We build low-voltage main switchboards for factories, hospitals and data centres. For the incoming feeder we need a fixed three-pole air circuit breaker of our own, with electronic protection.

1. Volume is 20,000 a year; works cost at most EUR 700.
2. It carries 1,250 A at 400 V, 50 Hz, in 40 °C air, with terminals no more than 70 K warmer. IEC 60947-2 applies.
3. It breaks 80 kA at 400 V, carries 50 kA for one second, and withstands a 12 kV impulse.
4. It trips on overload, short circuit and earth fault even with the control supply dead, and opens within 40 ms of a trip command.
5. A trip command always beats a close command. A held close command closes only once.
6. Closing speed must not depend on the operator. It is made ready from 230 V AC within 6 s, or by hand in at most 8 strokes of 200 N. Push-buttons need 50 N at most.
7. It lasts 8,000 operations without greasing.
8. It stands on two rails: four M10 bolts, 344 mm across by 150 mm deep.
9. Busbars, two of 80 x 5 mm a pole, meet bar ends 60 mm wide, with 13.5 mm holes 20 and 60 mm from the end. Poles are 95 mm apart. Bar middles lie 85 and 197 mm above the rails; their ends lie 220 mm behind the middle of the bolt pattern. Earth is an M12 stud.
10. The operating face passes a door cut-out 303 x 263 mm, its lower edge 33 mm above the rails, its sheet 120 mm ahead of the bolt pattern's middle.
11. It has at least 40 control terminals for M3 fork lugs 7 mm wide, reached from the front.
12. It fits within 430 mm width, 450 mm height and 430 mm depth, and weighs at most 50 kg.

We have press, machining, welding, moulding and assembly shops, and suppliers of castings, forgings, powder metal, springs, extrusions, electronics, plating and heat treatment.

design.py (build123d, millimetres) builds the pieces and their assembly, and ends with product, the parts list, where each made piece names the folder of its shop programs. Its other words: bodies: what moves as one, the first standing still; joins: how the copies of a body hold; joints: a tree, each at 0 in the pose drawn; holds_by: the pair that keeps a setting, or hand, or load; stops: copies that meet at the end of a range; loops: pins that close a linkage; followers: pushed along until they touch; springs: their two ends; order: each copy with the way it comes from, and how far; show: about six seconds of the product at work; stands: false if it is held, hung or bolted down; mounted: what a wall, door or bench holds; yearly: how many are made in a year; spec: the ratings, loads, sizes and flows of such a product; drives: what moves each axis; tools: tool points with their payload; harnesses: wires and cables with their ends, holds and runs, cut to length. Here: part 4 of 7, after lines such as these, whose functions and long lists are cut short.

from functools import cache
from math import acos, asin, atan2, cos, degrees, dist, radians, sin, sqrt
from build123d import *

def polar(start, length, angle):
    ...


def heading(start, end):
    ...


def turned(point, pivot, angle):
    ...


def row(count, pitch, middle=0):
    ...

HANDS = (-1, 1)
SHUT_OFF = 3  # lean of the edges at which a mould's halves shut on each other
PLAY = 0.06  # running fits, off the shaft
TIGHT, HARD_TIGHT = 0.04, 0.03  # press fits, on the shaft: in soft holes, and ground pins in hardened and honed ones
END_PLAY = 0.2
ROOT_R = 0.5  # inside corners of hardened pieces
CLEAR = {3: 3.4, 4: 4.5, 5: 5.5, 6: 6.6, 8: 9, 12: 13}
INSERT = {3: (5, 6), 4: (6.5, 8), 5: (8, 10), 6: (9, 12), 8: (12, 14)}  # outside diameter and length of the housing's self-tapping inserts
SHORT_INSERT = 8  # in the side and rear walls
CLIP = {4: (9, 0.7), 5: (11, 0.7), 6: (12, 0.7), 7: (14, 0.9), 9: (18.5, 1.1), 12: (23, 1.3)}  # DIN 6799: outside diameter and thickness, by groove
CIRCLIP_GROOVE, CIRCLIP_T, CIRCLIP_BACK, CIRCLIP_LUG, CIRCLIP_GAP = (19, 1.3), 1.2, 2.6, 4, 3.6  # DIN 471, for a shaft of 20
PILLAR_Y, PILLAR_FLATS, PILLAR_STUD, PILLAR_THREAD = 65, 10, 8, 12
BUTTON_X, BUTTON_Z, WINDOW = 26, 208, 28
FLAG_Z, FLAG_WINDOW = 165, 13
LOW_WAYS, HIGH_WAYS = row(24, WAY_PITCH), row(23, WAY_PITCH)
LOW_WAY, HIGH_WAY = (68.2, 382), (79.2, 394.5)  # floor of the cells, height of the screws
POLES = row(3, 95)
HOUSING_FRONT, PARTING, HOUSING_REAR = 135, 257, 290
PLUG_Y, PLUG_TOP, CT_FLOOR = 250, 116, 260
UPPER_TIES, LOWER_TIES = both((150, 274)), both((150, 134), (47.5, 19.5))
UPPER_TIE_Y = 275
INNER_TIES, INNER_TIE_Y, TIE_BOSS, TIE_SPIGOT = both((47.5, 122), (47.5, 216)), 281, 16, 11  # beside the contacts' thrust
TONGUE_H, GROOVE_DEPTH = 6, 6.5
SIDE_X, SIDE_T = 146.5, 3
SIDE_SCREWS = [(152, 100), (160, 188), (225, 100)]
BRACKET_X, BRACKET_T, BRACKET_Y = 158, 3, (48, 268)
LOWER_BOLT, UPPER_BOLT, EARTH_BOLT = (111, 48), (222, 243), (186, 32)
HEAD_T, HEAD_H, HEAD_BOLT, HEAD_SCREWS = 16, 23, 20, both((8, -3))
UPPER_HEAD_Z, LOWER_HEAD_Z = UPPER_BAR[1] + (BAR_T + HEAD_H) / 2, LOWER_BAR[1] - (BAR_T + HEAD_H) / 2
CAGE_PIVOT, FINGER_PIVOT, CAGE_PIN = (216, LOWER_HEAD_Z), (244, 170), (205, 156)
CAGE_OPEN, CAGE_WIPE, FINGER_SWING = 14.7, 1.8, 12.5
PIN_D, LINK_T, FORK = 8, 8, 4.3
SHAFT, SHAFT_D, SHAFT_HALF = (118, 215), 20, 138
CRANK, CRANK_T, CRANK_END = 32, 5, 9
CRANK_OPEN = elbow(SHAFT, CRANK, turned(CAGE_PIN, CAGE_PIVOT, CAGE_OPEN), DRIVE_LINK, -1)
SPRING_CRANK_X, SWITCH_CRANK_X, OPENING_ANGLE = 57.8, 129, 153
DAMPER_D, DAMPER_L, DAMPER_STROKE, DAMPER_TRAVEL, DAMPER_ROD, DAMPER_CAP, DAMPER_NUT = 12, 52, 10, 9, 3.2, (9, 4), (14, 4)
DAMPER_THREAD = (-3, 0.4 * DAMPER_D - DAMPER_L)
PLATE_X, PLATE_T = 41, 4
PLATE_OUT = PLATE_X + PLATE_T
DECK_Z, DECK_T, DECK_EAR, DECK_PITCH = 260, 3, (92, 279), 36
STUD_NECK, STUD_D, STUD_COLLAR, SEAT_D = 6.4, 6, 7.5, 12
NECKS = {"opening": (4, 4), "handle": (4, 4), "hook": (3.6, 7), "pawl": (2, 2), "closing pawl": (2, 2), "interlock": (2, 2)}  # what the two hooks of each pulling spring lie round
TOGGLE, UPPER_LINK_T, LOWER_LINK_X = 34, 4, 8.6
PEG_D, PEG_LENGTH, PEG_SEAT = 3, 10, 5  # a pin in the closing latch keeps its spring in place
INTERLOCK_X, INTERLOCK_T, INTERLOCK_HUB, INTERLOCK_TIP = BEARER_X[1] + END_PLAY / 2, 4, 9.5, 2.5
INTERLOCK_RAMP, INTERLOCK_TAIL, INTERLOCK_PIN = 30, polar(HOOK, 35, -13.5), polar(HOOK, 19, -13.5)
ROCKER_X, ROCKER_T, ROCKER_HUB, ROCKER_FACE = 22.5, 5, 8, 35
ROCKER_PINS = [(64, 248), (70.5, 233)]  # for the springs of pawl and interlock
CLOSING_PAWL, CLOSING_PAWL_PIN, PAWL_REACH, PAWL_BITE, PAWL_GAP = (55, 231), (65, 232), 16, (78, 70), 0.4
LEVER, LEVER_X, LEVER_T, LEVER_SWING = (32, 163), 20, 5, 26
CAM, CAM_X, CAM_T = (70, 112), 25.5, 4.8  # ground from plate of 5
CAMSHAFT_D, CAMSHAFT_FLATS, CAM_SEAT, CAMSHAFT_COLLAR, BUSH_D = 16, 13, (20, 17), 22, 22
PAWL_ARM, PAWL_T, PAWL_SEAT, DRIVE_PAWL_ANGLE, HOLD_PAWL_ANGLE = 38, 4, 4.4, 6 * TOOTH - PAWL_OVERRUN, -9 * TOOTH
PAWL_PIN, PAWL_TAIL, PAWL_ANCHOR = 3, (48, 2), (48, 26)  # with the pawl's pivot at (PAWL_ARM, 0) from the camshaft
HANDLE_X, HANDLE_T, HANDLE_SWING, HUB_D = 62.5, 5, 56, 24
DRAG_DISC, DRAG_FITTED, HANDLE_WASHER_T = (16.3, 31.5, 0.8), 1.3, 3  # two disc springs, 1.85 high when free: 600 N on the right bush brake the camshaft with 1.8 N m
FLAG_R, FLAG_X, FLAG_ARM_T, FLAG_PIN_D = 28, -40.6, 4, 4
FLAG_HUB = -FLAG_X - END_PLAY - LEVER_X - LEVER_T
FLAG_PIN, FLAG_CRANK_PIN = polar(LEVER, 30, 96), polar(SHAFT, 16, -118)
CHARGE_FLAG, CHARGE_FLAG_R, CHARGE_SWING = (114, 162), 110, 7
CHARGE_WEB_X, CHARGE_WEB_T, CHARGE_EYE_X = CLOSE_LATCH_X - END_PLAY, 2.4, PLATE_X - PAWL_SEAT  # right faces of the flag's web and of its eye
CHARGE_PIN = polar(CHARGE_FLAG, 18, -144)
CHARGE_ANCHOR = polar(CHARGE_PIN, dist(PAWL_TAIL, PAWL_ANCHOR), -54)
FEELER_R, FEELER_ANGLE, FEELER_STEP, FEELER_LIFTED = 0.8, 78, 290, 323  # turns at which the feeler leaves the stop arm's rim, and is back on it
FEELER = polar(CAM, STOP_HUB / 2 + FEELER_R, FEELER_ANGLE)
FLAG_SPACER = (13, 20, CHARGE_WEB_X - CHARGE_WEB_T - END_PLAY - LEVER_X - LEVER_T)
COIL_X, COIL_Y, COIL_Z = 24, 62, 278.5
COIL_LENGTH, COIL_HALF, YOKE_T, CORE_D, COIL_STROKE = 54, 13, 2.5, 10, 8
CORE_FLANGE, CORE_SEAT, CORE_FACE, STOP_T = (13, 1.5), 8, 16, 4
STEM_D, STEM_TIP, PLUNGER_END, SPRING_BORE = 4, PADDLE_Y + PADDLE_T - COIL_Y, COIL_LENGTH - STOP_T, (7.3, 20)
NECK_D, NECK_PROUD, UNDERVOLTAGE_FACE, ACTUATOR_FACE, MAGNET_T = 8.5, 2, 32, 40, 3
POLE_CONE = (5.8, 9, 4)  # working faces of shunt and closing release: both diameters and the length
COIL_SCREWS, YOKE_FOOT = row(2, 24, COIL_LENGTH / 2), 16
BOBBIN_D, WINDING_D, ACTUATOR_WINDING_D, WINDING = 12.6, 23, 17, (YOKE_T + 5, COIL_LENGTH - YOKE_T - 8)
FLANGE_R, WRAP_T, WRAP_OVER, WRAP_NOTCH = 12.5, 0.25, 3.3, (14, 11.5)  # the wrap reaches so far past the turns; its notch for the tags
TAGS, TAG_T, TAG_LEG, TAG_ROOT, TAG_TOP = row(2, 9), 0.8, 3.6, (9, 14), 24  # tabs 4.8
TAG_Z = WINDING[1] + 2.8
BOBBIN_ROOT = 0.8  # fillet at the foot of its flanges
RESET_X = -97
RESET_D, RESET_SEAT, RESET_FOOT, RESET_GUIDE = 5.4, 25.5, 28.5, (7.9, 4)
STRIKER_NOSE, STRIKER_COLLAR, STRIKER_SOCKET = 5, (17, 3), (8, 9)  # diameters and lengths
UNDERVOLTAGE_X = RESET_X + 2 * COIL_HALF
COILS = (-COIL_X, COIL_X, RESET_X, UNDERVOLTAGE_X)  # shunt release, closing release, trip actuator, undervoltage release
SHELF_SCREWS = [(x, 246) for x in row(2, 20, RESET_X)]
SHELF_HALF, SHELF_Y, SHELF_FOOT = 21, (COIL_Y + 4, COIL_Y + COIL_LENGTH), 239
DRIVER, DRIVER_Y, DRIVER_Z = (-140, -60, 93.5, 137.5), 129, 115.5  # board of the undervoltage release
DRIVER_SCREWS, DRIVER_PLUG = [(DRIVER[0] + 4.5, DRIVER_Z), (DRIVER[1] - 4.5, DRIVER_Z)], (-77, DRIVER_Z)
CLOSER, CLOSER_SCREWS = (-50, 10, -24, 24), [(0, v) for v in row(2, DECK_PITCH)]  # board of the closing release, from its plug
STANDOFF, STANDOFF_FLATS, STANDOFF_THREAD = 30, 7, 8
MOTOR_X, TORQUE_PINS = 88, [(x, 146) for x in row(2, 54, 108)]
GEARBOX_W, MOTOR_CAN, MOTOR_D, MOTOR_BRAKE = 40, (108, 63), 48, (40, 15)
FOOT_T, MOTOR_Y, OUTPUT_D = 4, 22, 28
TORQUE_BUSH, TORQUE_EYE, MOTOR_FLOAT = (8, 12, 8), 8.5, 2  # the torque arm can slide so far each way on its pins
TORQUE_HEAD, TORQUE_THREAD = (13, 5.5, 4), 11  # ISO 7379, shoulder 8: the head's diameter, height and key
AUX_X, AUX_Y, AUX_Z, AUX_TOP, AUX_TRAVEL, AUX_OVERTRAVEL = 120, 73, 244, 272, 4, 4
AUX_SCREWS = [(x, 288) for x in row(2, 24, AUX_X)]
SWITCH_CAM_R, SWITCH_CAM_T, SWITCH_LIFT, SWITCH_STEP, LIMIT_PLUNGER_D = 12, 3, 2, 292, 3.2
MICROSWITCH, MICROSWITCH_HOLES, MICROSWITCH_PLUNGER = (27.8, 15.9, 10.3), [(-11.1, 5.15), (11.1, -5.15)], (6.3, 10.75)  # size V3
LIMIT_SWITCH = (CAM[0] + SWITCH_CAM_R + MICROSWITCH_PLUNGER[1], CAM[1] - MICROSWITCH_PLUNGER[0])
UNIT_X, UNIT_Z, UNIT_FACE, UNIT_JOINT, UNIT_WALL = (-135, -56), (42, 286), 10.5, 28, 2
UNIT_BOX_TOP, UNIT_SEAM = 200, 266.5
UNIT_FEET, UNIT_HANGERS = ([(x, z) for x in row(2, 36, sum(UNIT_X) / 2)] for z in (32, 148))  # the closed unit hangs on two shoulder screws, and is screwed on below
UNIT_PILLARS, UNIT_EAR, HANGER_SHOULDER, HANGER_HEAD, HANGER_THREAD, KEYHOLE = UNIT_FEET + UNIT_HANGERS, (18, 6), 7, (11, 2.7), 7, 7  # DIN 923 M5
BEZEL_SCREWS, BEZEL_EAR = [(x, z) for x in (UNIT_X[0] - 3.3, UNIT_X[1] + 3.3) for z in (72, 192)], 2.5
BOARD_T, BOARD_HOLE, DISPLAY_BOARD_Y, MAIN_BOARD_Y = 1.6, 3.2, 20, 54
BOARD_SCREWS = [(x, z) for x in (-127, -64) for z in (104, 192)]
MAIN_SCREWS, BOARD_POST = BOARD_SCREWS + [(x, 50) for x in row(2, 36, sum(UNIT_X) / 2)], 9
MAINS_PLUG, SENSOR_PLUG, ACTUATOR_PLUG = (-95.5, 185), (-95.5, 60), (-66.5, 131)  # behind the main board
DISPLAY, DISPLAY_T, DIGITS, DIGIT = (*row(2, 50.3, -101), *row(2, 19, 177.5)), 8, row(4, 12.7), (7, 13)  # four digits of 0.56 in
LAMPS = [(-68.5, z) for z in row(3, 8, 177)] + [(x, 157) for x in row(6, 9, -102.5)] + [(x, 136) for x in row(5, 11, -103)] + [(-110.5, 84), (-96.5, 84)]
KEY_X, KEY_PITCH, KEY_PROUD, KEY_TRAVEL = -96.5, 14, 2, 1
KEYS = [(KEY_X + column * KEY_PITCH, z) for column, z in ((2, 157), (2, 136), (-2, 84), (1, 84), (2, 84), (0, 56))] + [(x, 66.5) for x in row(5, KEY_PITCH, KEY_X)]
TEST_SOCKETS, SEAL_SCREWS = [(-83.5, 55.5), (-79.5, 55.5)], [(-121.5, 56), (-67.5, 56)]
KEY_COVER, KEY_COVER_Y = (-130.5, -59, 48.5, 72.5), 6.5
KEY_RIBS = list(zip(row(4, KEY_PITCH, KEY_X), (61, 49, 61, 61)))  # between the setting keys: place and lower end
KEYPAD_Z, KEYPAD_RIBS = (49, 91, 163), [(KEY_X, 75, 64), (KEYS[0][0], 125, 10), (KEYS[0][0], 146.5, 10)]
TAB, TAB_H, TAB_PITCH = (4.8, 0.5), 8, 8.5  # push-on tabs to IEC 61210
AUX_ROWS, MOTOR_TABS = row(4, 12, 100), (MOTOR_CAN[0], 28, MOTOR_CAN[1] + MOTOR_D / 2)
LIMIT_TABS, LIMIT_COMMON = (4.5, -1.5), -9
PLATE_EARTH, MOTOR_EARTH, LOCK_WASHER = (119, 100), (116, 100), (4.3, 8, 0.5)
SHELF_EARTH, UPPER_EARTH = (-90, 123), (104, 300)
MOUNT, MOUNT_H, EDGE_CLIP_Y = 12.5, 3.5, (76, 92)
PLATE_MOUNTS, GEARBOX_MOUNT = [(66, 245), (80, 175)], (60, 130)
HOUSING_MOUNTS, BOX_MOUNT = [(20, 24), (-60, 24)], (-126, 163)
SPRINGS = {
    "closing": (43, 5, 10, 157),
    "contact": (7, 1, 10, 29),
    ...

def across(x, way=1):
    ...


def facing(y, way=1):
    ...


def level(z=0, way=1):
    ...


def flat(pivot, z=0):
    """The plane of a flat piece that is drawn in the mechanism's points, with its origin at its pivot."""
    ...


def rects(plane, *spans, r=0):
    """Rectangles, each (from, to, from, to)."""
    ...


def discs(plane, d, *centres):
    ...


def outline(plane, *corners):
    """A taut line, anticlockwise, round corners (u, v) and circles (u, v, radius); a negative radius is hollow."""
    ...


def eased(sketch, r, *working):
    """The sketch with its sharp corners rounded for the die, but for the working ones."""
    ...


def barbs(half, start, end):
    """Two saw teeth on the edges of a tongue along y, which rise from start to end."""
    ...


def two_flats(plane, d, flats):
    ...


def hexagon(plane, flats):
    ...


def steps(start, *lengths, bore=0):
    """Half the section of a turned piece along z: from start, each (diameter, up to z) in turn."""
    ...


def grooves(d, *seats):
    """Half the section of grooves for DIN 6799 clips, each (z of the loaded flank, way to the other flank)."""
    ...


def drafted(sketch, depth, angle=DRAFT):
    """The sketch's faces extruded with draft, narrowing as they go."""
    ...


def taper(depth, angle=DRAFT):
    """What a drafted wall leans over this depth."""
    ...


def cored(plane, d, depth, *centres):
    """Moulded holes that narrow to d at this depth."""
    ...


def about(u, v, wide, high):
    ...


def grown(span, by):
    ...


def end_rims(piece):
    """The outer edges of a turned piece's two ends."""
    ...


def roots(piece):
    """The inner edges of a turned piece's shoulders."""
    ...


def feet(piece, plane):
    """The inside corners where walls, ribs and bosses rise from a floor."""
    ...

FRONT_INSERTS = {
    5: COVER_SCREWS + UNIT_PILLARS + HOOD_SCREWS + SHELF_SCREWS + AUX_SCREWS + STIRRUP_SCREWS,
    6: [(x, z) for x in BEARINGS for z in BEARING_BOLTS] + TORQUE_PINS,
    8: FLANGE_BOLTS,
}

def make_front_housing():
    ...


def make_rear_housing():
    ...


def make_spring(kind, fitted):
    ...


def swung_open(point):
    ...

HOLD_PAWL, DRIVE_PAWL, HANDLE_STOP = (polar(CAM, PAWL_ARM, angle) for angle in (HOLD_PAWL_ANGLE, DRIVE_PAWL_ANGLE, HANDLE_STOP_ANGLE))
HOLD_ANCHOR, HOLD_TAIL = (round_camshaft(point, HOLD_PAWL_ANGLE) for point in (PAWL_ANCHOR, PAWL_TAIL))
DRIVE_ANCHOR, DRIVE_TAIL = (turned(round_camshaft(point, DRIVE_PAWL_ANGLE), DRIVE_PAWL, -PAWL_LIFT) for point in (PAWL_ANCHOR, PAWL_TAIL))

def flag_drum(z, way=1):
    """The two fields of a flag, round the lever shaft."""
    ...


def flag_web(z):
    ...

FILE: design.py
def make_contact_flag():
    pin, hub = (FLAG_PIN[0] - LEVER[0], FLAG_PIN[1] - LEVER[1]), FLAG_HUB
    with BuildPart() as flag:
        add(drafted(flag_drum(0), WINDOW + 0.6))
        add(drafted(flag_web(0), 3))
        add(drafted(outline(level(), (0, 0, 8), (*pin, 5)), FLAG_ARM_T))
        add(drafted(discs(level(), 17), hub, 1))
        add(cored(level(), SEAT_D + 0.15, hub) + drafted(discs(level(), FLAG_PIN_D + taper(FLAG_ARM_T), pin), FLAG_ARM_T), mode=Mode.SUBTRACT)
    return flag.part


def charge_band(plane, radius, wide, *ends):
    """A band round the charge flag's pivot, from one angle to the other."""
    ring = discs(plane, 2 * radius + wide, CHARGE_FLAG) - discs(plane, 2 * radius - wide, CHARGE_FLAG)
    return ring & outline(plane, CHARGE_FLAG, *[polar(CHARGE_FLAG, 2 * radius, angle) for angle in ends])


def make_charge_flag():
    """A long lever with two fields. The lever shaft guides it in a slot; its feeler reads the stop arm."""
    left, right, eye, joggle = across(CHARGE_WEB_X, -1), across(CHARGE_WEB_X), across(CHARGE_EYE_X, -1), across(CHARGE_EYE_X - PAWL_T)
    window, slot = heading(CHARGE_FLAG, (0, FLAG_Z)), [LEVER, turned(LEVER, CHARGE_FLAG, -CHARGE_SWING - 0.5)]
    fields = (window - 1.55 * CHARGE_SWING, window + 0.55 * CHARGE_SWING)
    front = [polar(CHARGE_FLAG, CHARGE_FLAG_R - 1, angle) for angle in row(3, CHARGE_SWING, sum(fields) / 2)]
    feeler = [(FEELER[0] - 9, 146, -6), (*FEELER, FEELER_R), (FEELER[0] + 12, 138, -6), (*CHARGE_PIN, 4), (CHARGE_FLAG[0] - 12, CHARGE_FLAG[1], 4)]
    with BuildPart() as flag:
        add(drafted(outline(left, *front, (*slot[0], 12), *feeler, (*slot[1], 11)), CHARGE_WEB_T))
        for plane, wide in ((left, CHARGE_WEB_X - BUTTON_X + WINDOW / 2), (right, BUTTON_X + WINDOW / 2 - CHARGE_WEB_X)):
            add(drafted(charge_band(plane, CHARGE_FLAG_R - 1.1, 2.2, *fields), wide))
        add(drafted(outline(joggle, (*CHARGE_FLAG, 6), (CHARGE_FLAG[0] - 14, CHARGE_FLAG[1], 3), (*CHARGE_PIN, 3.7)), 1.9))
        add(drafted(discs(joggle, 11, CHARGE_FLAG) + discs(joggle, 6.8, CHARGE_PIN), PAWL_T))
        add(drafted(outline(across(CHARGE_WEB_X - CHARGE_WEB_T), *[(*end, SEAT_D / 2 + 0.5) for end in slot]), CHARGE_WEB_T), mode=Mode.SUBTRACT)
        extrude(discs(eye, STUD_D + 0.1, CHARGE_FLAG) + discs(eye, PAWL_PIN - TIGHT, CHARGE_PIN), 2 * PAWL_T, mode=Mode.SUBTRACT)
    return flag.part


def make_flag_spacer():
    return make_ring(*FLAG_SPACER)


def make_flag_link():
    eyes = [(0, 0), (dist(FLAG_PIN, FLAG_CRANK_PIN), 0)]
    with BuildPart() as link:
        extrude(outline(level(), *[(*eye, 4.5) for eye in eyes]), 1.5)
        extrude(discs(level(), 5.1, *eyes), 1.5, mode=Mode.SUBTRACT)
    return link.part


def make_flag_stud():
    with BuildPart() as stud:
        revolve(steps(-FLAG_ARM_T, (FLAG_PIN_D + TIGHT / 2, 0), (5, 3.7)))
        chamfer(end_rims(stud)[0], 0.3)
        revolve(grooves(4, (1.7, 1)), mode=Mode.SUBTRACT)
    return stud.part


# The three releases and the trip actuator; z runs rearward from the yoke's front face.
# The flux crosses a plunger's working face, and returns to the yoke sideways through a brass bush.
def make_yoke_blank():
    t, base, length = YOKE_T, DECK_Z + DECK_T - COIL_Z, COIL_LENGTH
    front, rear = (2 * t, base + 2 * t), (length - 2 * t, base + 2 * t)
    with BuildPart() as yoke:
        extrude(outline(across(0), (*front, 2 * t), (*rear, 2 * t), (length, 12), (length - t, 12), (*rear, -t), (*front, -t), (t, 12), (0, 12)), COIL_HALF - 2, both=True)
        extrude(discs(facing(0), CORE_D), length, mode=Mode.SUBTRACT)
    return yoke.part

def make_coil_yoke():
    with BuildPart() as yoke:
        add(make_yoke_blank())
        extrude(discs(level(DECK_Z + DECK_T - COIL_Z), 3, *[(0, y) for y in COIL_SCREWS]), YOKE_T, mode=Mode.SUBTRACT)
    return yoke.part


def make_release_yoke():
    """Its foot is screwed to the deck from above, so that a release is changed with only the cover off."""
    base = level(DECK_Z + DECK_T - COIL_Z)
    with BuildPart() as yoke:
        add(make_yoke_blank())
        extrude(rects(base, (0, YOKE_FOOT + 5, COIL_SCREWS[0] - 5, COIL_SCREWS[1] + 5), r=2), YOKE_T)
        extrude(discs(base, CLEAR[3], *[(YOKE_FOOT, y) for y in COIL_SCREWS]), YOKE_T, mode=Mode.SUBTRACT)
    return yoke.part


def make_coil_bobbin():
    """Two bosses behind its rear flange hold the tags; their feet stand on the yoke."""
    (start, stop), end, bore = WINDING, COIL_LENGTH - YOKE_T, CORE_D + 0.1
    with BuildPart() as bobbin:
        revolve(steps(YOKE_T, (14, start - 1), (BOBBIN_D, stop + 1), (14, end)))
        for z, way in zip(WINDING, HANDS):
            revolve(outline(facing(0), *[(0, z), (FLANGE_R, z + way * 0.4), (FLANGE_R, z + way * 1.6), (0, z + way * 2)][::way]))
        fillet([face.edges().filter_by(GeomType.CIRCLE).sort_by(SortBy.RADIUS)[0] for face in bobbin.faces().filter_by(GeomType.CONE)], BOBBIN_ROOT)
        add(drafted(rects(facing(0), *[(*row(2, 3.4, x), stop, end) for x in TAGS]), TAG_ROOT[1]))
        for front, high in ((stop, COIL_HALF - 3), (stop + WRAP_OVER + END_PLAY, COIL_HALF)):
            add(drafted(rects(facing(0, -1), *[(*row(2, 3.4, x), front, end - YOKE_T) for x in TAGS]), high))
        for z, way in ((YOKE_T, 1), (end, -1)):
            add(cored(level(z, way), bore, (end - YOKE_T) / 2), mode=Mode.SUBTRACT)
        extrude(rects(facing(TAG_ROOT[0]), *[about(x, TAG_Z, TAG_T - TIGHT, TAG_LEG - TIGHT) for x in TAGS]), TAG_TOP, mode=Mode.SUBTRACT)
    return bobbin.part


def make_tag(winding_d):
    """A tab for a push-on receptacle; an end of the winding is soldered to its lug. x runs along the coil."""
    lug = sqrt((winding_d / 2) ** 2 - (TAGS[1] - TAG_T / 2) ** 2)
    (foot, seat), leg, half = TAG_ROOT, TAG_LEG / 2, TAB[0] / 2
    tab = [(half, seat + 1), (half, TAG_TOP - 1), (half - 0.8, TAG_TOP), (0.8 - half, TAG_TOP), (-half, TAG_TOP - 1), (-half, seat + 2)]
    edge = [(-10, lug), (-4, lug), (-4, seat), (-leg, seat), (-leg, foot), (leg, foot), (leg, seat), *tab, (-10, seat + 2)]
    with BuildPart() as tag:
        extrude(eased(outline(level(), *edge), 0.4, (-leg, seat), (leg, seat)), TAG_T / 2, both=True)
        extrude(barbs(leg, foot + 1, foot + 2.5), TAG_T / 2, both=True)
    return tag.part


def make_coil_tag():
    return make_tag(WINDING_D)


def make_actuator_tag():
    return make_tag(ACTUATOR_WINDING_D)


def make_winding(d):
    with BuildPart() as winding:
        revolve(steps(WINDING[0], (d, WINDING[1]), bore=BOBBIN_D))
        fillet(winding.edges().filter_by(GeomType.CIRCLE).group_by(SortBy.RADIUS)[0], BOBBIN_ROOT)
    return winding.part


def make_release_winding():
    return make_winding(WINDING_D)


def make_coil_wrap():
    """Self-adhesive film over both flanges of a 230 V coil: solid insulation toward yoke and screws, and a path of 4 round its edges."""
    start, end, (wide, deep) = WINDING[0] - WRAP_OVER, WINDING[1] + WRAP_OVER, WRAP_NOTCH
    with BuildPart() as wrap:
        revolve(steps(start, (2 * (FLANGE_R + WRAP_T), end), bore=2 * FLANGE_R))
        extrude(rects(facing(0), about(0, end, wide, 2 * deep), r=1), COIL_HALF, mode=Mode.SUBTRACT)
    return wrap.part


def make_actuator_winding():
    """It works at 12 V, and keeps 6 mm from the 230 V winding beside it."""
    return make_winding(ACTUATOR_WINDING_D)


def pole_cone(tip):
    small, large, length = POLE_CONE
    return outline(facing(0), (0, tip), (small / 2, tip), (large / 2, tip + length), (0, tip + length))


def make_coil_core():
    flange, thick = CORE_FLANGE
    with BuildPart() as core:
        revolve(steps(-thick, (flange, 0), (CORE_D + TIGHT, YOKE_T), (CORE_D - PLAY, CORE_FACE + POLE_CONE[2]), bore=STEM_D + 0.1))
        extrude(discs(level(CORE_SEAT), POLE_CONE[0]), CORE_FACE - CORE_SEAT, mode=Mode.SUBTRACT)
        revolve(pole_cone(CORE_FACE), mode=Mode.SUBTRACT)
    return core.part


def make_coil_stop():
    """It backs the actuator's magnet."""
    flange, thick = CORE_FLANGE
    with BuildPart() as stop:
        revolve(steps(PLUNGER_END, (CORE_D + TIGHT, COIL_LENGTH), (flange, COIL_LENGTH + thick)))
        chamfer(end_rims(stop), 0.3)
    return stop.part


def make_undervoltage_core():
    """It houses the spring, and reaches into the winding from the rear, so that the coil draws the plunger back."""
    flange, thick = CORE_FLANGE
    with BuildPart() as core:
        revolve(steps(UNDERVOLTAGE_FACE, (CORE_D - PLAY, COIL_LENGTH - YOKE_T), (CORE_D + TIGHT, COIL_LENGTH), (flange, COIL_LENGTH + thick)))
        chamfer(end_rims(core)[-1], 0.3)
        extrude(discs(level(UNDERVOLTAGE_FACE), SPRING_BORE[0]), SPRING_BORE[1], mode=Mode.SUBTRACT)
    return core.part


def make_plunger_bush():
    """Of brass, so that the plunger's shoulder does not cling to its end."""
    flange, thick = CORE_FLANGE
    with BuildPart() as bush:
        revolve(steps(-thick, (flange, 0), (CORE_D + TIGHT, STOP_T), bore=NECK_D + 0.1))
        chamfer(end_rims(bush), 0.2)
    return bush.part


def make_plunger(*lengths, tip=STEM_TIP):
    with BuildPart() as plunger:
        revolve(steps(tip, *lengths))
        chamfer(end_rims(plunger)[0], 0.3)
    return plunger.part


def make_release_plunger():
    """At 70 % of the voltage its cone pulls with 12 N, rising to 23; tripping takes 9, rising to 13."""
    tip = CORE_FACE + COIL_STROKE
    with BuildPart() as plunger:
        add(make_plunger((STEM_D, tip + POLE_CONE[2]), (CORE_D - PLAY, PLUNGER_END), (NECK_D, COIL_LENGTH + COIL_STROKE + NECK_PROUD)))
        revolve(pole_cone(tip))
    return plunger.part


def make_undervoltage_plunger():
    return make_plunger((STEM_D, -NECK_PROUD), (NECK_D, STOP_T + COIL_STROKE), (CORE_D - PLAY, UNDERVOLTAGE_FACE))


def make_actuator_plunger():
    """The magnet holds it back with 39 N against the 27 N of the spring in its bore; a trip pulse leaves 16 N.

    It gives the half-shaft 0.85 N m, and still 0.6 where the latch lets go; tripping takes 0.2 N m, and 0.53 at 80 kA."""
    with BuildPart() as plunger:
        add(make_plunger((STEM_D, -NECK_PROUD), (NECK_D, STOP_T + COIL_STROKE), (CORE_D - PLAY, ACTUATOR_FACE), tip=STEM_TIP + STRIKER_COLLAR[1]))
        extrude(discs(level(ACTUATOR_FACE, -1), SPRING_BORE[0]), SPRING_BORE[1], mode=Mode.SUBTRACT)
    return plunger.part


def make_actuator_pole():
    """It gathers the magnet's flux into the plunger's rim, and takes the blow of the reset."""
    with BuildPart() as pole:
        revolve(steps(ACTUATOR_FACE, (CORE_D - PLAY, PLUNGER_END - MAGNET_T)))
        chamfer(end_rims(pole)[-1], 0.3)
    return pole.part


def make_actuator_spring():
    return make_spring("actuator", SPRING_BORE[1])


def make_undervoltage_spring():
    return make_spring("undervoltage", SPRING_BORE[1])


def make_plunger_spring():
    return make_spring("plunger", CORE_FACE + COIL_STROKE - CORE_SEAT)


def make_actuator_striker():
    """Pressed on the actuator's plunger: its collar trips the paddle, and its nose pushes the reset button out. The solid collar is the socket's floor."""
    (collar, thick), (hub, socket) = STRIKER_COLLAR, STRIKER_SOCKET
    face, floor = STEM_TIP, STEM_TIP + thick
    with BuildPart() as striker:
        revolve(steps(RESET_FOOT - COIL_Y, (STRIKER_NOSE, face), (hub, floor + socket)))
        fillet(striker.edges().sort_by(Axis.Z)[0], 1.5)
        fillet(roots(striker), ROOT_R)
        revolve(outline(facing(0), (0, face), (collar / 2, face + 0.15), (collar / 2, floor - 0.3), (0, floor)))
        extrude(discs(level(floor), STEM_D - TIGHT), socket, mode=Mode.SUBTRACT)
    return striker.part


def make_reset_button():
    """It slides in the bezel alone and only abuts the striker, so it cannot cock the plunger. Its tip snaps through the hole."""
    seat = RESET_SEAT - UNIT_FACE
    with BuildPart() as button:
        revolve(steps(-3, (RESET_D + 0.6, -1), (RESET_D, seat), (7, RESET_FOOT - UNIT_FACE)))
        fillet(end_rims(button), 1.2)
        revolve(steps(seat, (10, seat + 1.5)))
        extrude(rects(level(0.5), *[about(u, v, 4, 4) for u in row(2, 6) for v in row(2, 6)], r=0.6), seat - 1, mode=Mode.SUBTRACT)  # flutes
    return button.part


def make_reset_spring():
    return make_spring("reset", RESET_SEAT - UNIT_FACE - UNIT_WALL)


def make_actuator_shelf():
    """Carries the trip actuator and, on a wing, the undervoltage release."""
    t, top, front, wing = DECK_T, DECK_Z + DECK_T, SHELF_Y[0], UNDERVOLTAGE_X - RESET_X
    bend = (HOUSING_FRONT - 2 * t, top - 2 * t)
    with BuildPart() as shelf:
        extrude(outline(across(0), (front, top), (front, DECK_Z), (*bend, -t), (HOUSING_FRONT - t, SHELF_FOOT), (HOUSING_FRONT, SHELF_FOOT), (*bend, 2 * t)), SHELF_HALF, both=True)
        extrude(rects(level(DECK_Z), (0, wing + COIL_HALF - 2, *SHELF_Y)), t)
        fillet(shelf.edges().filter_by(Axis.Z).filter_by_position(Axis.Y, 0, SHELF_Y[1] + 1) + shelf.edges().filter_by(Axis.Y).group_by(Axis.Z)[0], 3)
        extrude(discs(level(DECK_Z), CLEAR[3], *[(x, COIL_Y + y) for x in (0, wing) for y in COIL_SCREWS]), t, mode=Mode.SUBTRACT)
        extrude(discs(level(DECK_Z), 4, (SHELF_EARTH[0] - RESET_X, SHELF_EARTH[1])), t, mode=Mode.SUBTRACT)
        extrude(discs(facing(HOUSING_FRONT, -1), CLEAR[5], *[(x - RESET_X, z) for x, z in SHELF_SCREWS]), t, mode=Mode.SUBTRACT)
    return shelf.part


def make_release_board(span, d, screws):
    plane = flat(span[::2])
    with BuildPart() as board:
        extrude(rects(plane, span), BOARD_T)
        extrude(discs(plane, d, *screws), BOARD_T, mode=Mode.SUBTRACT)
    return board.part


def make_undervoltage_board():
    return make_release_board(DRIVER, BOARD_HOLE, DRIVER_SCREWS)


def make_closing_board():
    return make_release_board(CLOSER, CLEAR[4], CLOSER_SCREWS)


# Trip unit
BOX_FACE = (*UNIT_X, UNIT_Z[0], UNIT_BOX_TOP)
BOARD = grown(BOX_FACE, -4)


def bezel_ears(plane, depth):
    """Bezel and box are screwed together by four ears on their flanks."""
    inward = [1.5 if x < UNIT_X[0] else -1.5 for x, _ in BEZEL_SCREWS]
    return drafted(rects(plane, *[about(x + shift / 2, z, 8, 6.5) for (x, z), shift in zip(BEZEL_SCREWS, inward)], r=1), depth)


def make_trip_unit_bezel():
    face, back, inside = facing(UNIT_FACE), facing(UNIT_JOINT, -1), UNIT_FACE + UNIT_WALL
    with BuildPart() as bezel:
        add(drafted(rects(back, (*UNIT_X, *UNIT_Z), r=3), UNIT_JOINT - UNIT_FACE))
        add(drafted(rects(back, grown(BOX_FACE, -UNIT_WALL), grown((*UNIT_X, UNIT_BOX_TOP - UNIT_WALL, UNIT_Z[1]), -UNIT_WALL), r=1.5), UNIT_JOINT - inside), mode=Mode.SUBTRACT)
        add(drafted(discs(facing(inside), 6.5, *BOARD_SCREWS, *SEAL_SCREWS), DISPLAY_BOARD_Y - inside))
        fillet(feet(bezel, facing(inside)), 0.5)
        add(bezel_ears(back, 10))
        add(cored(back, 2.3, 8.5, *BEZEL_SCREWS), mode=Mode.SUBTRACT)
        add(drafted(discs(facing(inside), RESET_GUIDE[0], (RESET_X, COIL_Z)), RESET_GUIDE[1]))
        extrude(discs(face, RESET_D + 0.3, (RESET_X, COIL_Z)), UNIT_WALL + RESET_GUIDE[1], mode=Mode.SUBTRACT)
        ribs = [about(*rib, 1.5) for rib in KEYPAD_RIBS]  # hold the keypad down
        add(drafted(rects(facing(inside), *ribs), DISPLAY_BOARD_Y - 1 - inside))
        extrude(discs(facing(inside), 2.3, *BOARD_SCREWS), 10, mode=Mode.SUBTRACT)
        extrude(rects(face, (*UNIT_X, UNIT_SEAM - 0.5, UNIT_SEAM + 0.5)), 0.6, mode=Mode.SUBTRACT)
        extrude(rects(face, grown(DISPLAY, 0.3)), UNIT_WALL, mode=Mode.SUBTRACT)
        for d, spots in ((2.5, LAMPS), (4.6, KEYS), (2, TEST_SOCKETS)):
            extrude(discs(face, d, *spots), UNIT_WALL, mode=Mode.SUBTRACT)
        extrude(discs(face, CLEAR[3], *SEAL_SCREWS), 12, mode=Mode.SUBTRACT)
    return bezel.part


def ear_pads(plane):
    """The pads under the box widen from its ears to its mouth."""
    floor, half = PILLAR_Y - UNIT_WALL, UNIT_EAR[0] / 2
    mouth = half + taper(floor - UNIT_JOINT, SHUT_OFF)
    return Sketch() + [outline(plane, (x - mouth, UNIT_JOINT), (x + mouth, UNIT_JOINT), (x + half, floor), (x - half, floor)) for x, _ in UNIT_FEET]


def make_trip_unit_box():
    mouth, floor = facing(UNIT_JOINT), PILLAR_Y - UNIT_WALL
    with BuildPart() as pads:
        add(drafted(rects(facing(floor, -1), (*UNIT_X, *row(2, 1.6, UNIT_Z[0]))), floor - UNIT_JOINT))
        extrude(ear_pads(level(UNIT_Z[0])), 1, both=True, mode=Mode.INTERSECT)
    with BuildPart() as box:
        add(drafted(rects(mouth, BOX_FACE, r=3), PILLAR_Y - UNIT_JOINT))
        add(drafted(rects(mouth, grown(BOX_FACE, -3.2), r=1), floor - UNIT_JOINT), mode=Mode.SUBTRACT)
        fillet(feet(box, facing(floor, -1)), 0.6)
        extrude(rects(mouth, grown(BOX_FACE, -2.2), r=1.5) - rects(mouth, grown(BOX_FACE, -3.2), r=1), -3)  # lip inside the bezel
        add(drafted(discs(facing(floor, -1), 6.5, *MAIN_SCREWS), floor - MAIN_BOARD_Y - BOARD_T))
        add(drafted(discs(facing(floor, -1), 8, *SEAL_SCREWS), floor - DISPLAY_BOARD_Y - BOARD_T))
        add(drafted(discs(facing(PILLAR_Y, -1), 4.5, *SEAL_SCREWS), 30), mode=Mode.SUBTRACT)
        extrude(discs(facing(floor, -1), 2.3, *MAIN_SCREWS), 10, mode=Mode.SUBTRACT)
        extrude(discs(facing(DISPLAY_BOARD_Y), 4, *SEAL_SCREWS), 11, mode=Mode.SUBTRACT)
        add(bezel_ears(mouth, BEZEL_EAR))
        extrude(discs(mouth, BOARD_HOLE, *BEZEL_SCREWS), BEZEL_EAR, mode=Mode.SUBTRACT)
        # two ears below, each at the end of a pad on the wall, and two keyholes in the floor
        add(pads.part)
        extrude(rects(facing(floor), *[(*row(2, UNIT_EAR[0], x), z - UNIT_EAR[1], UNIT_Z[0] + 3) for x, z in UNIT_FEET], r=2), UNIT_WALL)
        extrude(discs(facing(floor), CLEAR[5], *UNIT_FEET), UNIT_WALL, mode=Mode.SUBTRACT)
        for x, z in UNIT_HANGERS:
            slot = outline(facing(floor), *[(x, v, HANGER_SHOULDER / 2 + 0.15) for v in (z, z - KEYHOLE)])
            extrude(slot + discs(facing(floor), HANGER_HEAD[0] + 0.6, (x, z - KEYHOLE)), UNIT_WALL, mode=Mode.SUBTRACT)
        extrude(rects(facing(floor), about(*MAINS_PLUG, 52, 18), about(*SENSOR_PLUG, 37, 11), about(*ACTUATOR_PLUG, 12, 10), r=2), UNIT_WALL, mode=Mode.SUBTRACT)  # plugs of the main board
    return box.part


def make_board(screws, post):
    plane = flat(BOARD[::2])
    with BuildPart() as board:
        extrude(rects(plane, BOARD), BOARD_T)
        extrude(discs(plane, BOARD_HOLE, *screws) + discs(plane, post, *SEAL_SCREWS), BOARD_T, mode=Mode.SUBTRACT)
    return board.part


def make_display_board():
    return make_board(BOARD_SCREWS, BOARD_HOLE)


def make_main_board():
    return make_board(MAIN_SCREWS, BOARD_POST)


def make_keypad():
    """A silicone mat on the display board; each key closes a pair of pads with its carbon pill."""
    board, right = facing(DISPLAY_BOARD_Y, -1), KEYS[0][0]
    with BuildPart() as mat:
        extrude(rects(board, (BOARD[0] + 1, BOARD[1] - 1, *KEYPAD_Z[:2]), (right - 6, right + 6, *KEYPAD_Z[::2]), r=2), 1)
        add(drafted(discs(facing(DISPLAY_BOARD_Y - 1, -1), 8, *KEYS), 1.5, 40))
        add(drafted(discs(board, 4.3, *KEYS), DISPLAY_BOARD_Y - UNIT_FACE + KEY_PROUD))
        add(drafted(discs(board, 7.6, *KEYS), 1.8, 35), mode=Mode.SUBTRACT)
        extrude(discs(facing(DISPLAY_BOARD_Y - KEY_TRAVEL, -1), 3.5, *KEYS), 1)
        extrude(discs(board, 7, *SEAL_SCREWS, *BOARD_SCREWS, *LAMPS[-2:], *TEST_SOCKETS), 1, mode=Mode.SUBTRACT)
    return mat.part


def make_key_cover():
    depth = UNIT_FACE - KEY_COVER_Y
    with BuildPart() as cover:
        add(drafted(rects(facing(UNIT_FACE, -1), KEY_COVER, r=2), depth))
        add(drafted(rects(facing(UNIT_FACE, -1), grown(KEY_COVER, -1.2), r=1), depth - 1.5), mode=Mode.SUBTRACT)
        add(drafted(discs(facing(KEY_COVER_Y), 6, *SEAL_SCREWS), depth))
        fillet(feet(cover, facing(KEY_COVER_Y + 1.5)), 0.4)
        extrude(rects(facing(KEY_COVER_Y + 1), *[(*row(2, 1.2, x), foot, KEY_COVER[3] - 0.5) for x, foot in KEY_RIBS]), depth - 1.5)
        add(cored(facing(UNIT_FACE, -1), CLEAR[3], depth, *SEAL_SCREWS), mode=Mode.SUBTRACT)
    return cover.part


# Bought units
def make_display():
    """Four digits of seven segments each."""
    (wide, high), front = DIGIT, DISPLAY_T
    bars = [about(x, v, wide - 1.4, 1) for x in DIGITS for v in row(3, high / 2)]
    posts = [about(u, v, 1, high / 2 - 0.6) for x in DIGITS for u in row(2, wide, x) for v in row(2, high / 2)]
    with BuildPart() as display:
        extrude(rects(level(), about(0, 0, DISPLAY[1] - DISPLAY[0], DISPLAY[3] - DISPLAY[2])), front)
        extrude(rects(level(front, -1), *bars, *posts), 0.2, mode=Mode.SUBTRACT)
    return display.part


def make_motor_case():
    """Worm and spur gearbox, with the motor slung below it. Its brake stops it short of the closing latch.

    It rides on the camshaft and aligns itself to it: the torque arm only keeps it from turning, with 210 N."""
    (x, y, z), arm = MOTOR_TABS, facing(HOUSING_FRONT - MOTOR_FLOAT, -1)
    with BuildPart() as case:
        extrude(outline(across(MOTOR_X), (*CAM, 32), (HOUSING_FRONT - FOOT_T, 80), (HOUSING_FRONT - FOOT_T, 144)), GEARBOX_W)
        extrude(outline(arm, *[(*pin, TORQUE_EYE) for pin in TORQUE_PINS]), TORQUE_BUSH[2])
        extrude(discs(facing(MOTOR_Y), MOTOR_D, MOTOR_CAN), 76)
        extrude(discs(facing(MOTOR_Y, -1), MOTOR_BRAKE[0], MOTOR_CAN), MOTOR_BRAKE[1])
        extrude(rects(level(z), *[about(u, y, *TAB) for u in row(2, TAB_PITCH, x)]), TAB_H, both=True)
        extrude(discs(across(MOTOR_X), OUTPUT_D, CAM), 26, mode=Mode.SUBTRACT)
        extrude(discs(across(MOTOR_X), 4, MOTOR_EARTH), 9, mode=Mode.SUBTRACT)
        extrude(discs(arm, TORQUE_BUSH[1], *TORQUE_PINS), TORQUE_BUSH[2], mode=Mode.SUBTRACT)
    return case.part


def make_damper_body():
    (start, end), core = DAMPER_THREAD, DAMPER_D - 2
    with BuildPart() as body:
        revolve(steps(-DAMPER_L, (core, end), (DAMPER_D, start), (core, 0)))
        extrude(rects(level(-DAMPER_L), *[about(0, v, core, 2) for v in row(2, core + 1)]), 0.3 * DAMPER_D, mode=Mode.SUBTRACT)  # spanner flats
        extrude(discs(level(0, -1), DAMPER_ROD + 0.2), DAMPER_STROKE + 2 * DAMPER_ROD + 2, mode=Mode.SUBTRACT)
    return body.part


def make_damper_rod():
    with BuildPart() as rod:
        revolve(steps(-2 * DAMPER_ROD, (DAMPER_ROD, DAMPER_STROKE + 3), (DAMPER_CAP[0], DAMPER_STROKE + 3 + DAMPER_CAP[1])))
        chamfer(end_rims(rod)[-1], 0.3 * DAMPER_CAP[1])
    return rod.part


def make_damper_nut():
    with BuildPart() as nut:
        extrude(hexagon(level(), DAMPER_NUT[0]), DAMPER_NUT[1])
        Hole(DAMPER_D / 2)
    return nut.part


def make_motor_output():
    with BuildPart() as output:
        revolve(steps(-6, (OUTPUT_D - PLAY, 25.9)))
        extrude(two_flats(level(-6), CAMSHAFT_D, CAMSHAFT_FLATS), 28.1, mode=Mode.SUBTRACT)
    return output.part


AUX_PLUNGER = (SWITCH_CRANK_X + CRANK_T / 2, *polar(polar(SHAFT, CRANK, OPENING_ANGLE), CRANK_END, 90))


def make_auxiliary_switch():
    foot, flanks = facing(HOUSING_FRONT, -1), row(2, 36, AUX_X)
    with BuildPart() as switch:
        extrude(rects(foot, (*flanks, AUX_Z, AUX_TOP), r=2), HOUSING_FRONT - AUX_Y)
        extrude(rects(foot, (*flanks, AUX_Z, AUX_SCREWS[0][1] + 6), r=2), FOOT_T)
        extrude(rects(level(AUX_TOP), *[about(x, y, *TAB) for x in row(4, TAB_PITCH, AUX_X) for y in AUX_ROWS]), TAB_H)
        extrude(discs(level(AUX_Z), 6.1, AUX_PLUNGER[:2]), AUX_PLUNGER[2] + 22 + AUX_OVERTRAVEL - AUX_Z, mode=Mode.SUBTRACT)
        extrude(discs(foot, CLEAR[5], *AUX_SCREWS), FOOT_T, mode=Mode.SUBTRACT)
    return switch.part


def make_auxiliary_plunger():
    with BuildPart() as plunger:
        revolve(steps(0, (6, 22)))
        fillet(plunger.edges().sort_by(Axis.Z)[0], 1)
    return plunger.part


def make_limit_switch():
    length, height, thick = MICROSWITCH
    with BuildPart() as body:
        extrude(rects(level(), about(0, 0, length, height), r=1), thick)
        tabs = [about(LIMIT_COMMON, -height / 2, TAB[1], 2 * TAB_H), *[about(length / 2, v, 2 * TAB_H, TAB[1]) for v in LIMIT_TABS]]
        extrude(rects(level(thick / 2), *tabs), TAB[0] / 2, both=True)
        extrude(discs(level(), 3.1, *MICROSWITCH_HOLES), thick, mode=Mode.SUBTRACT)
        extrude(discs(facing(height / 2, -1), 3.4, (MICROSWITCH_PLUNGER[0], thick / 2)), 6, mode=Mode.SUBTRACT)
    return body.part


def make_limit_plunger():
    with BuildPart() as plunger:
        extrude(discs(facing(MICROSWITCH_PLUNGER[1], -1), LIMIT_PLUNGER_D, (MICROSWITCH_PLUNGER[0], MICROSWITCH[2] / 2)), 6)
        fillet(plunger.edges().group_by(Axis.Y)[-1], 1)
    return plunger.part


def make_tie_mount():
    """The bundle runs along its y."""
    with BuildPart() as mount:
        extrude(rects(level(), about(0, 0, MOUNT, MOUNT), r=1), 1.2)
        extrude(rects(level(), about(0, 0, 4, 6)), MOUNT_H)
        extrude(rects(across(0), (-1.5, 1.5, 1.2, 2.5)), 2, both=True, mode=Mode.SUBTRACT)
    return mount.part


def make_edge_clip():
    with BuildPart() as clip:
        add(make_tie_mount())
        extrude(rects(level(0, -1), *[about(0, v, MOUNT - 2, 1.5) for v in row(2, DECK_T + 1.5)]), 8)
    return clip.part


# Standard parts
PAN_HEAD = {2.9: (5.5, 2.4), 3: (5.6, 2.4), 4: (8, 3.1), 5: (9.5, 3.7)}
BUTTON_HEAD = {5: (9.5, 2.75, 3), 6: (10.5, 3.3, 4)}
SUNK_HEAD = {5: (11.2, 3)}
SUNK_DEPTH = (SUNK_HEAD[5][0] - 5) / 2
CAP_HEAD = {3: (5.5, 2.5), 4: (7, 3), 5: (8.5, 4), 6: (10, 5), 8: (13, 6)}
HEXAGON = {3: (5.5, 2, 2.4), 5: (8, 3.5, 4.7), 6: (10, 4, 5.2), 8: (13, 5.3, 6.8), 12: (18, 7.5, 10.8)}  # across flats, head, nut
WASHER = {5: (5.3, 10, 1), 6: (6.4, 12, 1.6), 8: (8.4, 16, 1.6), 12: (13, 24, 2.5), 16: (17, 30, HANDLE_WASHER_T)}
SPRING_WASHER = {8: (8.1, 14.8, 2), 12: (12.2, 21.1, 2.5)}


def make_pan_screw(d, length):
    wide, high = PAN_HEAD[d]
    with BuildPart() as screw:
        revolve(steps(-length, (d, 0), (wide, high)))
        fillet(screw.edges().sort_by(Axis.Z)[-1], 0.55 * high)
        extrude(rects(level(high, -1), about(0, 0, d, d / 4), about(0, 0, d / 4, d)), 0.6 * high, mode=Mode.SUBTRACT)
    return screw.part


def make_clamp_screw():
    with BuildPart() as screw:
        add(make_pan_screw(3, 6))
        extrude(rects(level(0, -1), about(0, 0, 7, 7), r=0.8), 1)
    return screw.part


def make_cap_screw(d, length):
    wide, key = CAP_HEAD[d]
    with BuildPart() as screw:
        revolve(steps(-length, (d, 0), (wide, d)))
        chamfer(end_rims(screw), min(d / 10, 0.5))
        extrude(hexagon(level(d, -1), key), 0.55 * d, mode=Mode.SUBTRACT)
    return screw.part


def make_button_screw(d, length):
    wide, high, key = BUTTON_HEAD[d]
    with BuildPart() as screw:
        revolve(steps(-length, (d, 0), (wide, high)))
        fillet(screw.edges().sort_by(Axis.Z)[-1], 0.8 * high)
        extrude(hexagon(level(high, -1), key), key / 2, mode=Mode.SUBTRACT)
    return screw.part


def make_sunk_screw(d, length):
    wide, key = SUNK_HEAD[d]
    with BuildPart() as screw:
        revolve(outline(facing(0), (0, -length), (d / 2, -length), (d / 2, (d - wide) / 2), (wide / 2, 0), (0, 0)))
        extrude(hexagon(level(0, -1), key), 1.9, mode=Mode.SUBTRACT)
    return screw.part


def make_shoulder_screw():
    wide, high = HANGER_HEAD
    with BuildPart() as screw:
        revolve(steps(-HANGER_THREAD, (5, -1), (4, 0), (HANGER_SHOULDER, UNIT_WALL + 0.1), (wide, UNIT_WALL + 0.1 + high)))
        extrude(rects(level(UNIT_WALL + 0.1 + high, -1), about(0, 0, wide, 1.2)), high / 2, mode=Mode.SUBTRACT)
    return screw.part


def make_torque_pin():
    (wide, high, key), shoulder = TORQUE_HEAD, TORQUE_BUSH[2] + 2 * MOTOR_FLOAT
    with BuildPart() as screw:
        revolve(steps(-TORQUE_THREAD, (6, -2), (4.5, 0), (TORQUE_BUSH[0], shoulder), (wide, shoulder + high)))
        chamfer(end_rims(screw), 0.5)
        extrude(hexagon(level(shoulder + high, -1), key), 0.6 * high, mode=Mode.SUBTRACT)
    return screw.part


def make_hexagon_blank(flats, high):
    with BuildPart() as blank:
        revolve(steps(0, (1.16 * flats, high)))
        chamfer(end_rims(blank), 0.07 * flats)
        extrude(hexagon(level(), flats), high, mode=Mode.INTERSECT)
    return blank.part


def make_bolt(d, length):
    with BuildPart() as bolt:
        add(make_hexagon_blank(*HEXAGON[d][:2]))
        revolve(steps(-length, (d, 0)))
        chamfer(bolt.edges().sort_by(Axis.Z)[0], 0.8)
    return bolt.part


def make_nut(d):
    with BuildPart() as nut:
        add(make_hexagon_blank(*HEXAGON[d][::2]))
        Hole(d / 2)
    return nut.part


def make_standoff():
    with BuildPart() as standoff:
        add(make_hexagon_blank(STANDOFF_FLATS, STANDOFF))
        revolve(steps(-STANDOFF_THREAD, (4, -1), (3.1, 0)))
        extrude(discs(level(STANDOFF, -1), 4), STANDOFF_THREAD, mode=Mode.SUBTRACT)
    return standoff.part


def make_ring(bore, outside, thick):
    with BuildPart() as ring:
        revolve(steps(0, (outside, thick), bore=bore))
    return ring.part


def make_spring_washer(d):
    with BuildPart() as washer:
        add(make_ring(*SPRING_WASHER[d]))
        extrude(rects(level(), (0, d, -0.3, 0.3)), d, mode=Mode.SUBTRACT)
    return washer.part


def make_drag_disc():
    bore, outside, thick = DRAG_DISC
    with BuildPart() as disc:
        revolve(outline(facing(0), (outside / 2 - 1, 0), (outside / 2, 0), (outside / 2, thick), (bore / 2 + 1, DRAG_FITTED), (bore / 2, DRAG_FITTED), (bore / 2, DRAG_FITTED - thick)))
    return disc.part


def make_insert(d, length=None):
    with BuildPart() as insert:
        revolve(steps(-(length or INSERT[d][1]), (INSERT[d][0], 0), bore=d))
    return insert.part


def make_box_insert():
    with BuildPart() as insert:
        revolve(steps(-5, (4, 0), bore=3))
    return insert.part


def make_clip(d):
    with BuildPart() as clip:
        add(make_ring(d, *CLIP[d]))
        extrude(rects(level(), about(d, 0, 2 * d, 0.85 * d)), 2, mode=Mode.SUBTRACT)
    return clip.part


def make_circlip():
    inner, eye = CIRCLIP_GROOVE[0] / 2, (CIRCLIP_GAP + CIRCLIP_LUG) / 2
    with BuildPart() as ring:
        with BuildSketch() as flat:
            with Locations((0, 0.2 * CIRCLIP_BACK)):
                Circle(inner + 0.8 * CIRCLIP_BACK)
            with Locations((0, -inner)):
                Rectangle(CIRCLIP_GAP + 2 * CIRCLIP_LUG, 2 * CIRCLIP_LUG)
            Circle(inner + CIRCLIP_LUG, mode=Mode.INTERSECT)
            Circle(inner, mode=Mode.SUBTRACT)
            Rectangle(CIRCLIP_GAP, 2 * inner, align=(Align.CENTER, Align.MAX), mode=Mode.SUBTRACT)
            fillet(flat.vertices(), 0.4)
            with Locations(*[(hand * eye, -sqrt((inner + CIRCLIP_LUG / 2) ** 2 - eye ** 2)) for hand in HANDS]):
                Circle(1, mode=Mode.SUBTRACT)
        extrude(amount=CIRCLIP_T)
    return ring.part


def make_peg():
    with BuildPart() as peg:
        revolve(steps(0, (PEG_D, PEG_LENGTH)))
        chamfer(end_rims(peg), 0.3)
        revolve(steps(0, (PEG_D - 1.2, PEG_LENGTH)), mode=Mode.SUBTRACT)
        extrude(rects(level(), about(0, -PEG_D / 2, 0.4, PEG_D)), PEG_LENGTH, mode=Mode.SUBTRACT)
    return peg.part


def make_grooved_pin(d, length):
    with BuildPart() as pin:
        revolve(steps(0, (d, length / 3), (d + 0.1, 2 * length / 3), (d, length)))
        chamfer(end_rims(pin), d / 12)
    return pin.part


# Placing
def side(x, at=(0, 0), turn=0, way=1):
    """Stands a piece on the plane x at the point (y, z), its z along x."""
    return Location(Plane((x, *at), x_dir=(0, *polar((0, 0), 1, turn)), z_dir=(way, 0, 0)))


def fore(y, spot, way=-1):
    """Stands a piece on the plane y at the spot (x, z), its z toward the operator."""
    return Location(Plane((spot[0], y, spot[1]), x_dir=(1, 0, 0), z_dir=(0, way, 0)))


def hooked(kind, start, end):
    """Hangs a pulling spring on the necks at two points (x, y, z)."""
    way = (Vector(end) - Vector(start)).normalized()
    return Location(Plane(Vector(start) - way * (NECKS[kind][0] + SPRINGS[kind][1]) / 2, x_dir=way.cross(Vector(1, 0, 0)), z_dir=way))


def twins(inner, thick, at, turn=0, middle=0):
    return [side(middle + x, at, turn) for x in (-inner - thick, inner)]


def outward(x, at, turn=0, middle=0):
    return [side(middle + hand * x, at, turn, hand) for hand in HANDS]


def centre(span):
    return ((span[0] + span[1]) / 2, (span[2] + span[3]) / 2)


def placed(piece, places):
    return [place * piece for place in places]


OPEN = Pos(0, *CAGE_PIVOT) * Rot(X=CAGE_OPEN) * Pos(0, *CAGE_PIVOT).inverse()
LINK_EYE, FINGER_EYE = swung_open(CAGE_PIN), swung_open(FINGER_PIVOT)
CRANK_ANGLE = heading(SHAFT, CRANK_OPEN)
LINK_GRIP, TOGGLE_GRIP = FORK + CRANK_T + END_PLAY, LOWER_LINK_X + CRANK_T + END_PLAY
BRACKET_OUT = BRACKET_X + BRACKET_T

PAWL_PINS = [
    side(PLATE_OUT, HOLD_ANCHOR), side(HANDLE_X, DRIVE_ANCHOR, 0, -1), side(PLATE_OUT + PAWL_SEAT, HOLD_TAIL, 0, -1), side(HANDLE_X - PAWL_SEAT, DRIVE_TAIL),
    *[side(INTERLOCK_X + INTERLOCK_T, at) for at in (INTERLOCK_PIN, CLOSING_PAWL_PIN)], *[side(ROCKER_X, at, 0, -1) for at in ROCKER_PINS],
    side(CHARGE_EYE_X, CHARGE_PIN), side(PLATE_X, CHARGE_ANCHOR, 0, -1)]
PAWL_STUDS = [side(PLATE_OUT, HOLD_PAWL), side(HANDLE_X, DRIVE_PAWL, 180, -1), side(ROCKER_X, CLOSING_PAWL, 90, -1), side(PLATE_X, CHARGE_FLAG, 180, -1)]
ROCKER_SPRING_X, CLOSER_X = ROCKER_X - PAWL_SEAT / 2, PLATE_OUT + STANDOFF
HOLD_SPRING_X, DRIVE_SPRING_X, FLAG_LINK_X = PLATE_OUT + PAWL_SEAT / 2, HANDLE_X - PAWL_SEAT / 2, FLAG_X + FLAG_ARM_T
PAWL_SPRINGS = [(HOLD_SPRING_X, HOLD_TAIL, HOLD_ANCHOR), (DRIVE_SPRING_X, DRIVE_TAIL, DRIVE_ANCHOR), (PLATE_X - PAWL_SEAT / 2, CHARGE_PIN, CHARGE_ANCHOR)]
UPPER_SEATS, LOWER_SEATS = [fore(UPPER_TIE_Y, spot, 1) for spot in UPPER_TIES], [fore(HOUSING_REAR, spot, 1) for spot in LOWER_TIES]
INNER_SEATS = [fore(INNER_TIE_Y, spot, 1) for spot in INNER_TIES]
TERMINAL_SEATS = [fore(y, (u, z), 1) for y, z in ((HOUSING_REAR, UPPER_HEAD_Z), (CT_FLOOR, LOWER_HEAD_Z)) for x in POLES for u in row(2, 2 * HEAD_BOLT, x)]
WAYS = [(x, *LOW_WAY) for x in LOW_WAYS] + [(x, *HIGH_WAY) for x in HIGH_WAYS]
PLUNGER_SPRINGS = [(RESET_X, COIL_Y + ACTUATOR_FACE), (UNDERVOLTAGE_X, COIL_Y + UNDERVOLTAGE_FACE + SPRING_BORE[1])]
PLUNGER_BUSHES = [fore(COIL_Y + COIL_LENGTH, (x, COIL_Z)) for x in COILS[:2]] + [fore(COIL_Y, (x, COIL_Z), 1) for x in COILS[2:]]
EARTH_SEATS = [side(PLATE_OUT, PLATE_EARTH), side(MOTOR_X, MOTOR_EARTH, 0, -1), side(-PLATE_OUT, UPPER_EARTH, 0, -1), Pos(*SHELF_EARTH, DECK_Z + DECK_T)]
LIMIT_PLACE = side(-PLATE_OUT - MICROSWITCH[2], LIMIT_SWITCH, 90)
TIE_MOUNTS = [
    *[side(-PLATE_OUT, at, 0, -1) for at in PLATE_MOUNTS], side(MOTOR_X + GEARBOX_W, GEARBOX_MOUNT),
    fore(AUX_Y, (AUX_X, (AUX_Z + AUX_TOP) / 2)), *[fore(HOUSING_FRONT, spot) * Rot(Z=90) for spot in HOUSING_MOUNTS], fore(PILLAR_Y, BOX_MOUNT, 1)]
EDGE_CLIPS = [side(RESET_X - SHELF_HALF, (y, DECK_Z + DECK_T / 2), 0, -1) for y in EDGE_CLIP_Y]

if __name__ == "__main__":
    assembly = Compound(children=[
        make_front_housing(),  # Front housing-1
        make_rear_housing(),  # Rear housing-1
        *placed(make_insert(5), [fore(HOUSING_FRONT, spot) for spot in FRONT_INSERTS[5]]),  # Front insert M5
        *placed(make_insert(6), [fore(HOUSING_FRONT, spot) for spot in FRONT_INSERTS[6]]),  # Front insert M6
        *placed(make_insert(8), [fore(HOUSING_FRONT, spot) for spot in FRONT_INSERTS[8]]),  # Front insert M8
        *placed(make_insert(6), [fore(PARTING, spot, 1) for spot in UPPER_TIES + LOWER_TIES] + [fore(PARTING - GROOVE_DEPTH, spot, 1) for spot in INNER_TIES]),  # Tie insert
        *placed(make_insert(6, SHORT_INSERT), [place for at in SIDE_SCREWS for place in outward(SIDE_X, at)]),  # Side insert
        *placed(make_insert(8), outward(BRACKET_X, UPPER_BOLT)),  # Bracket insert
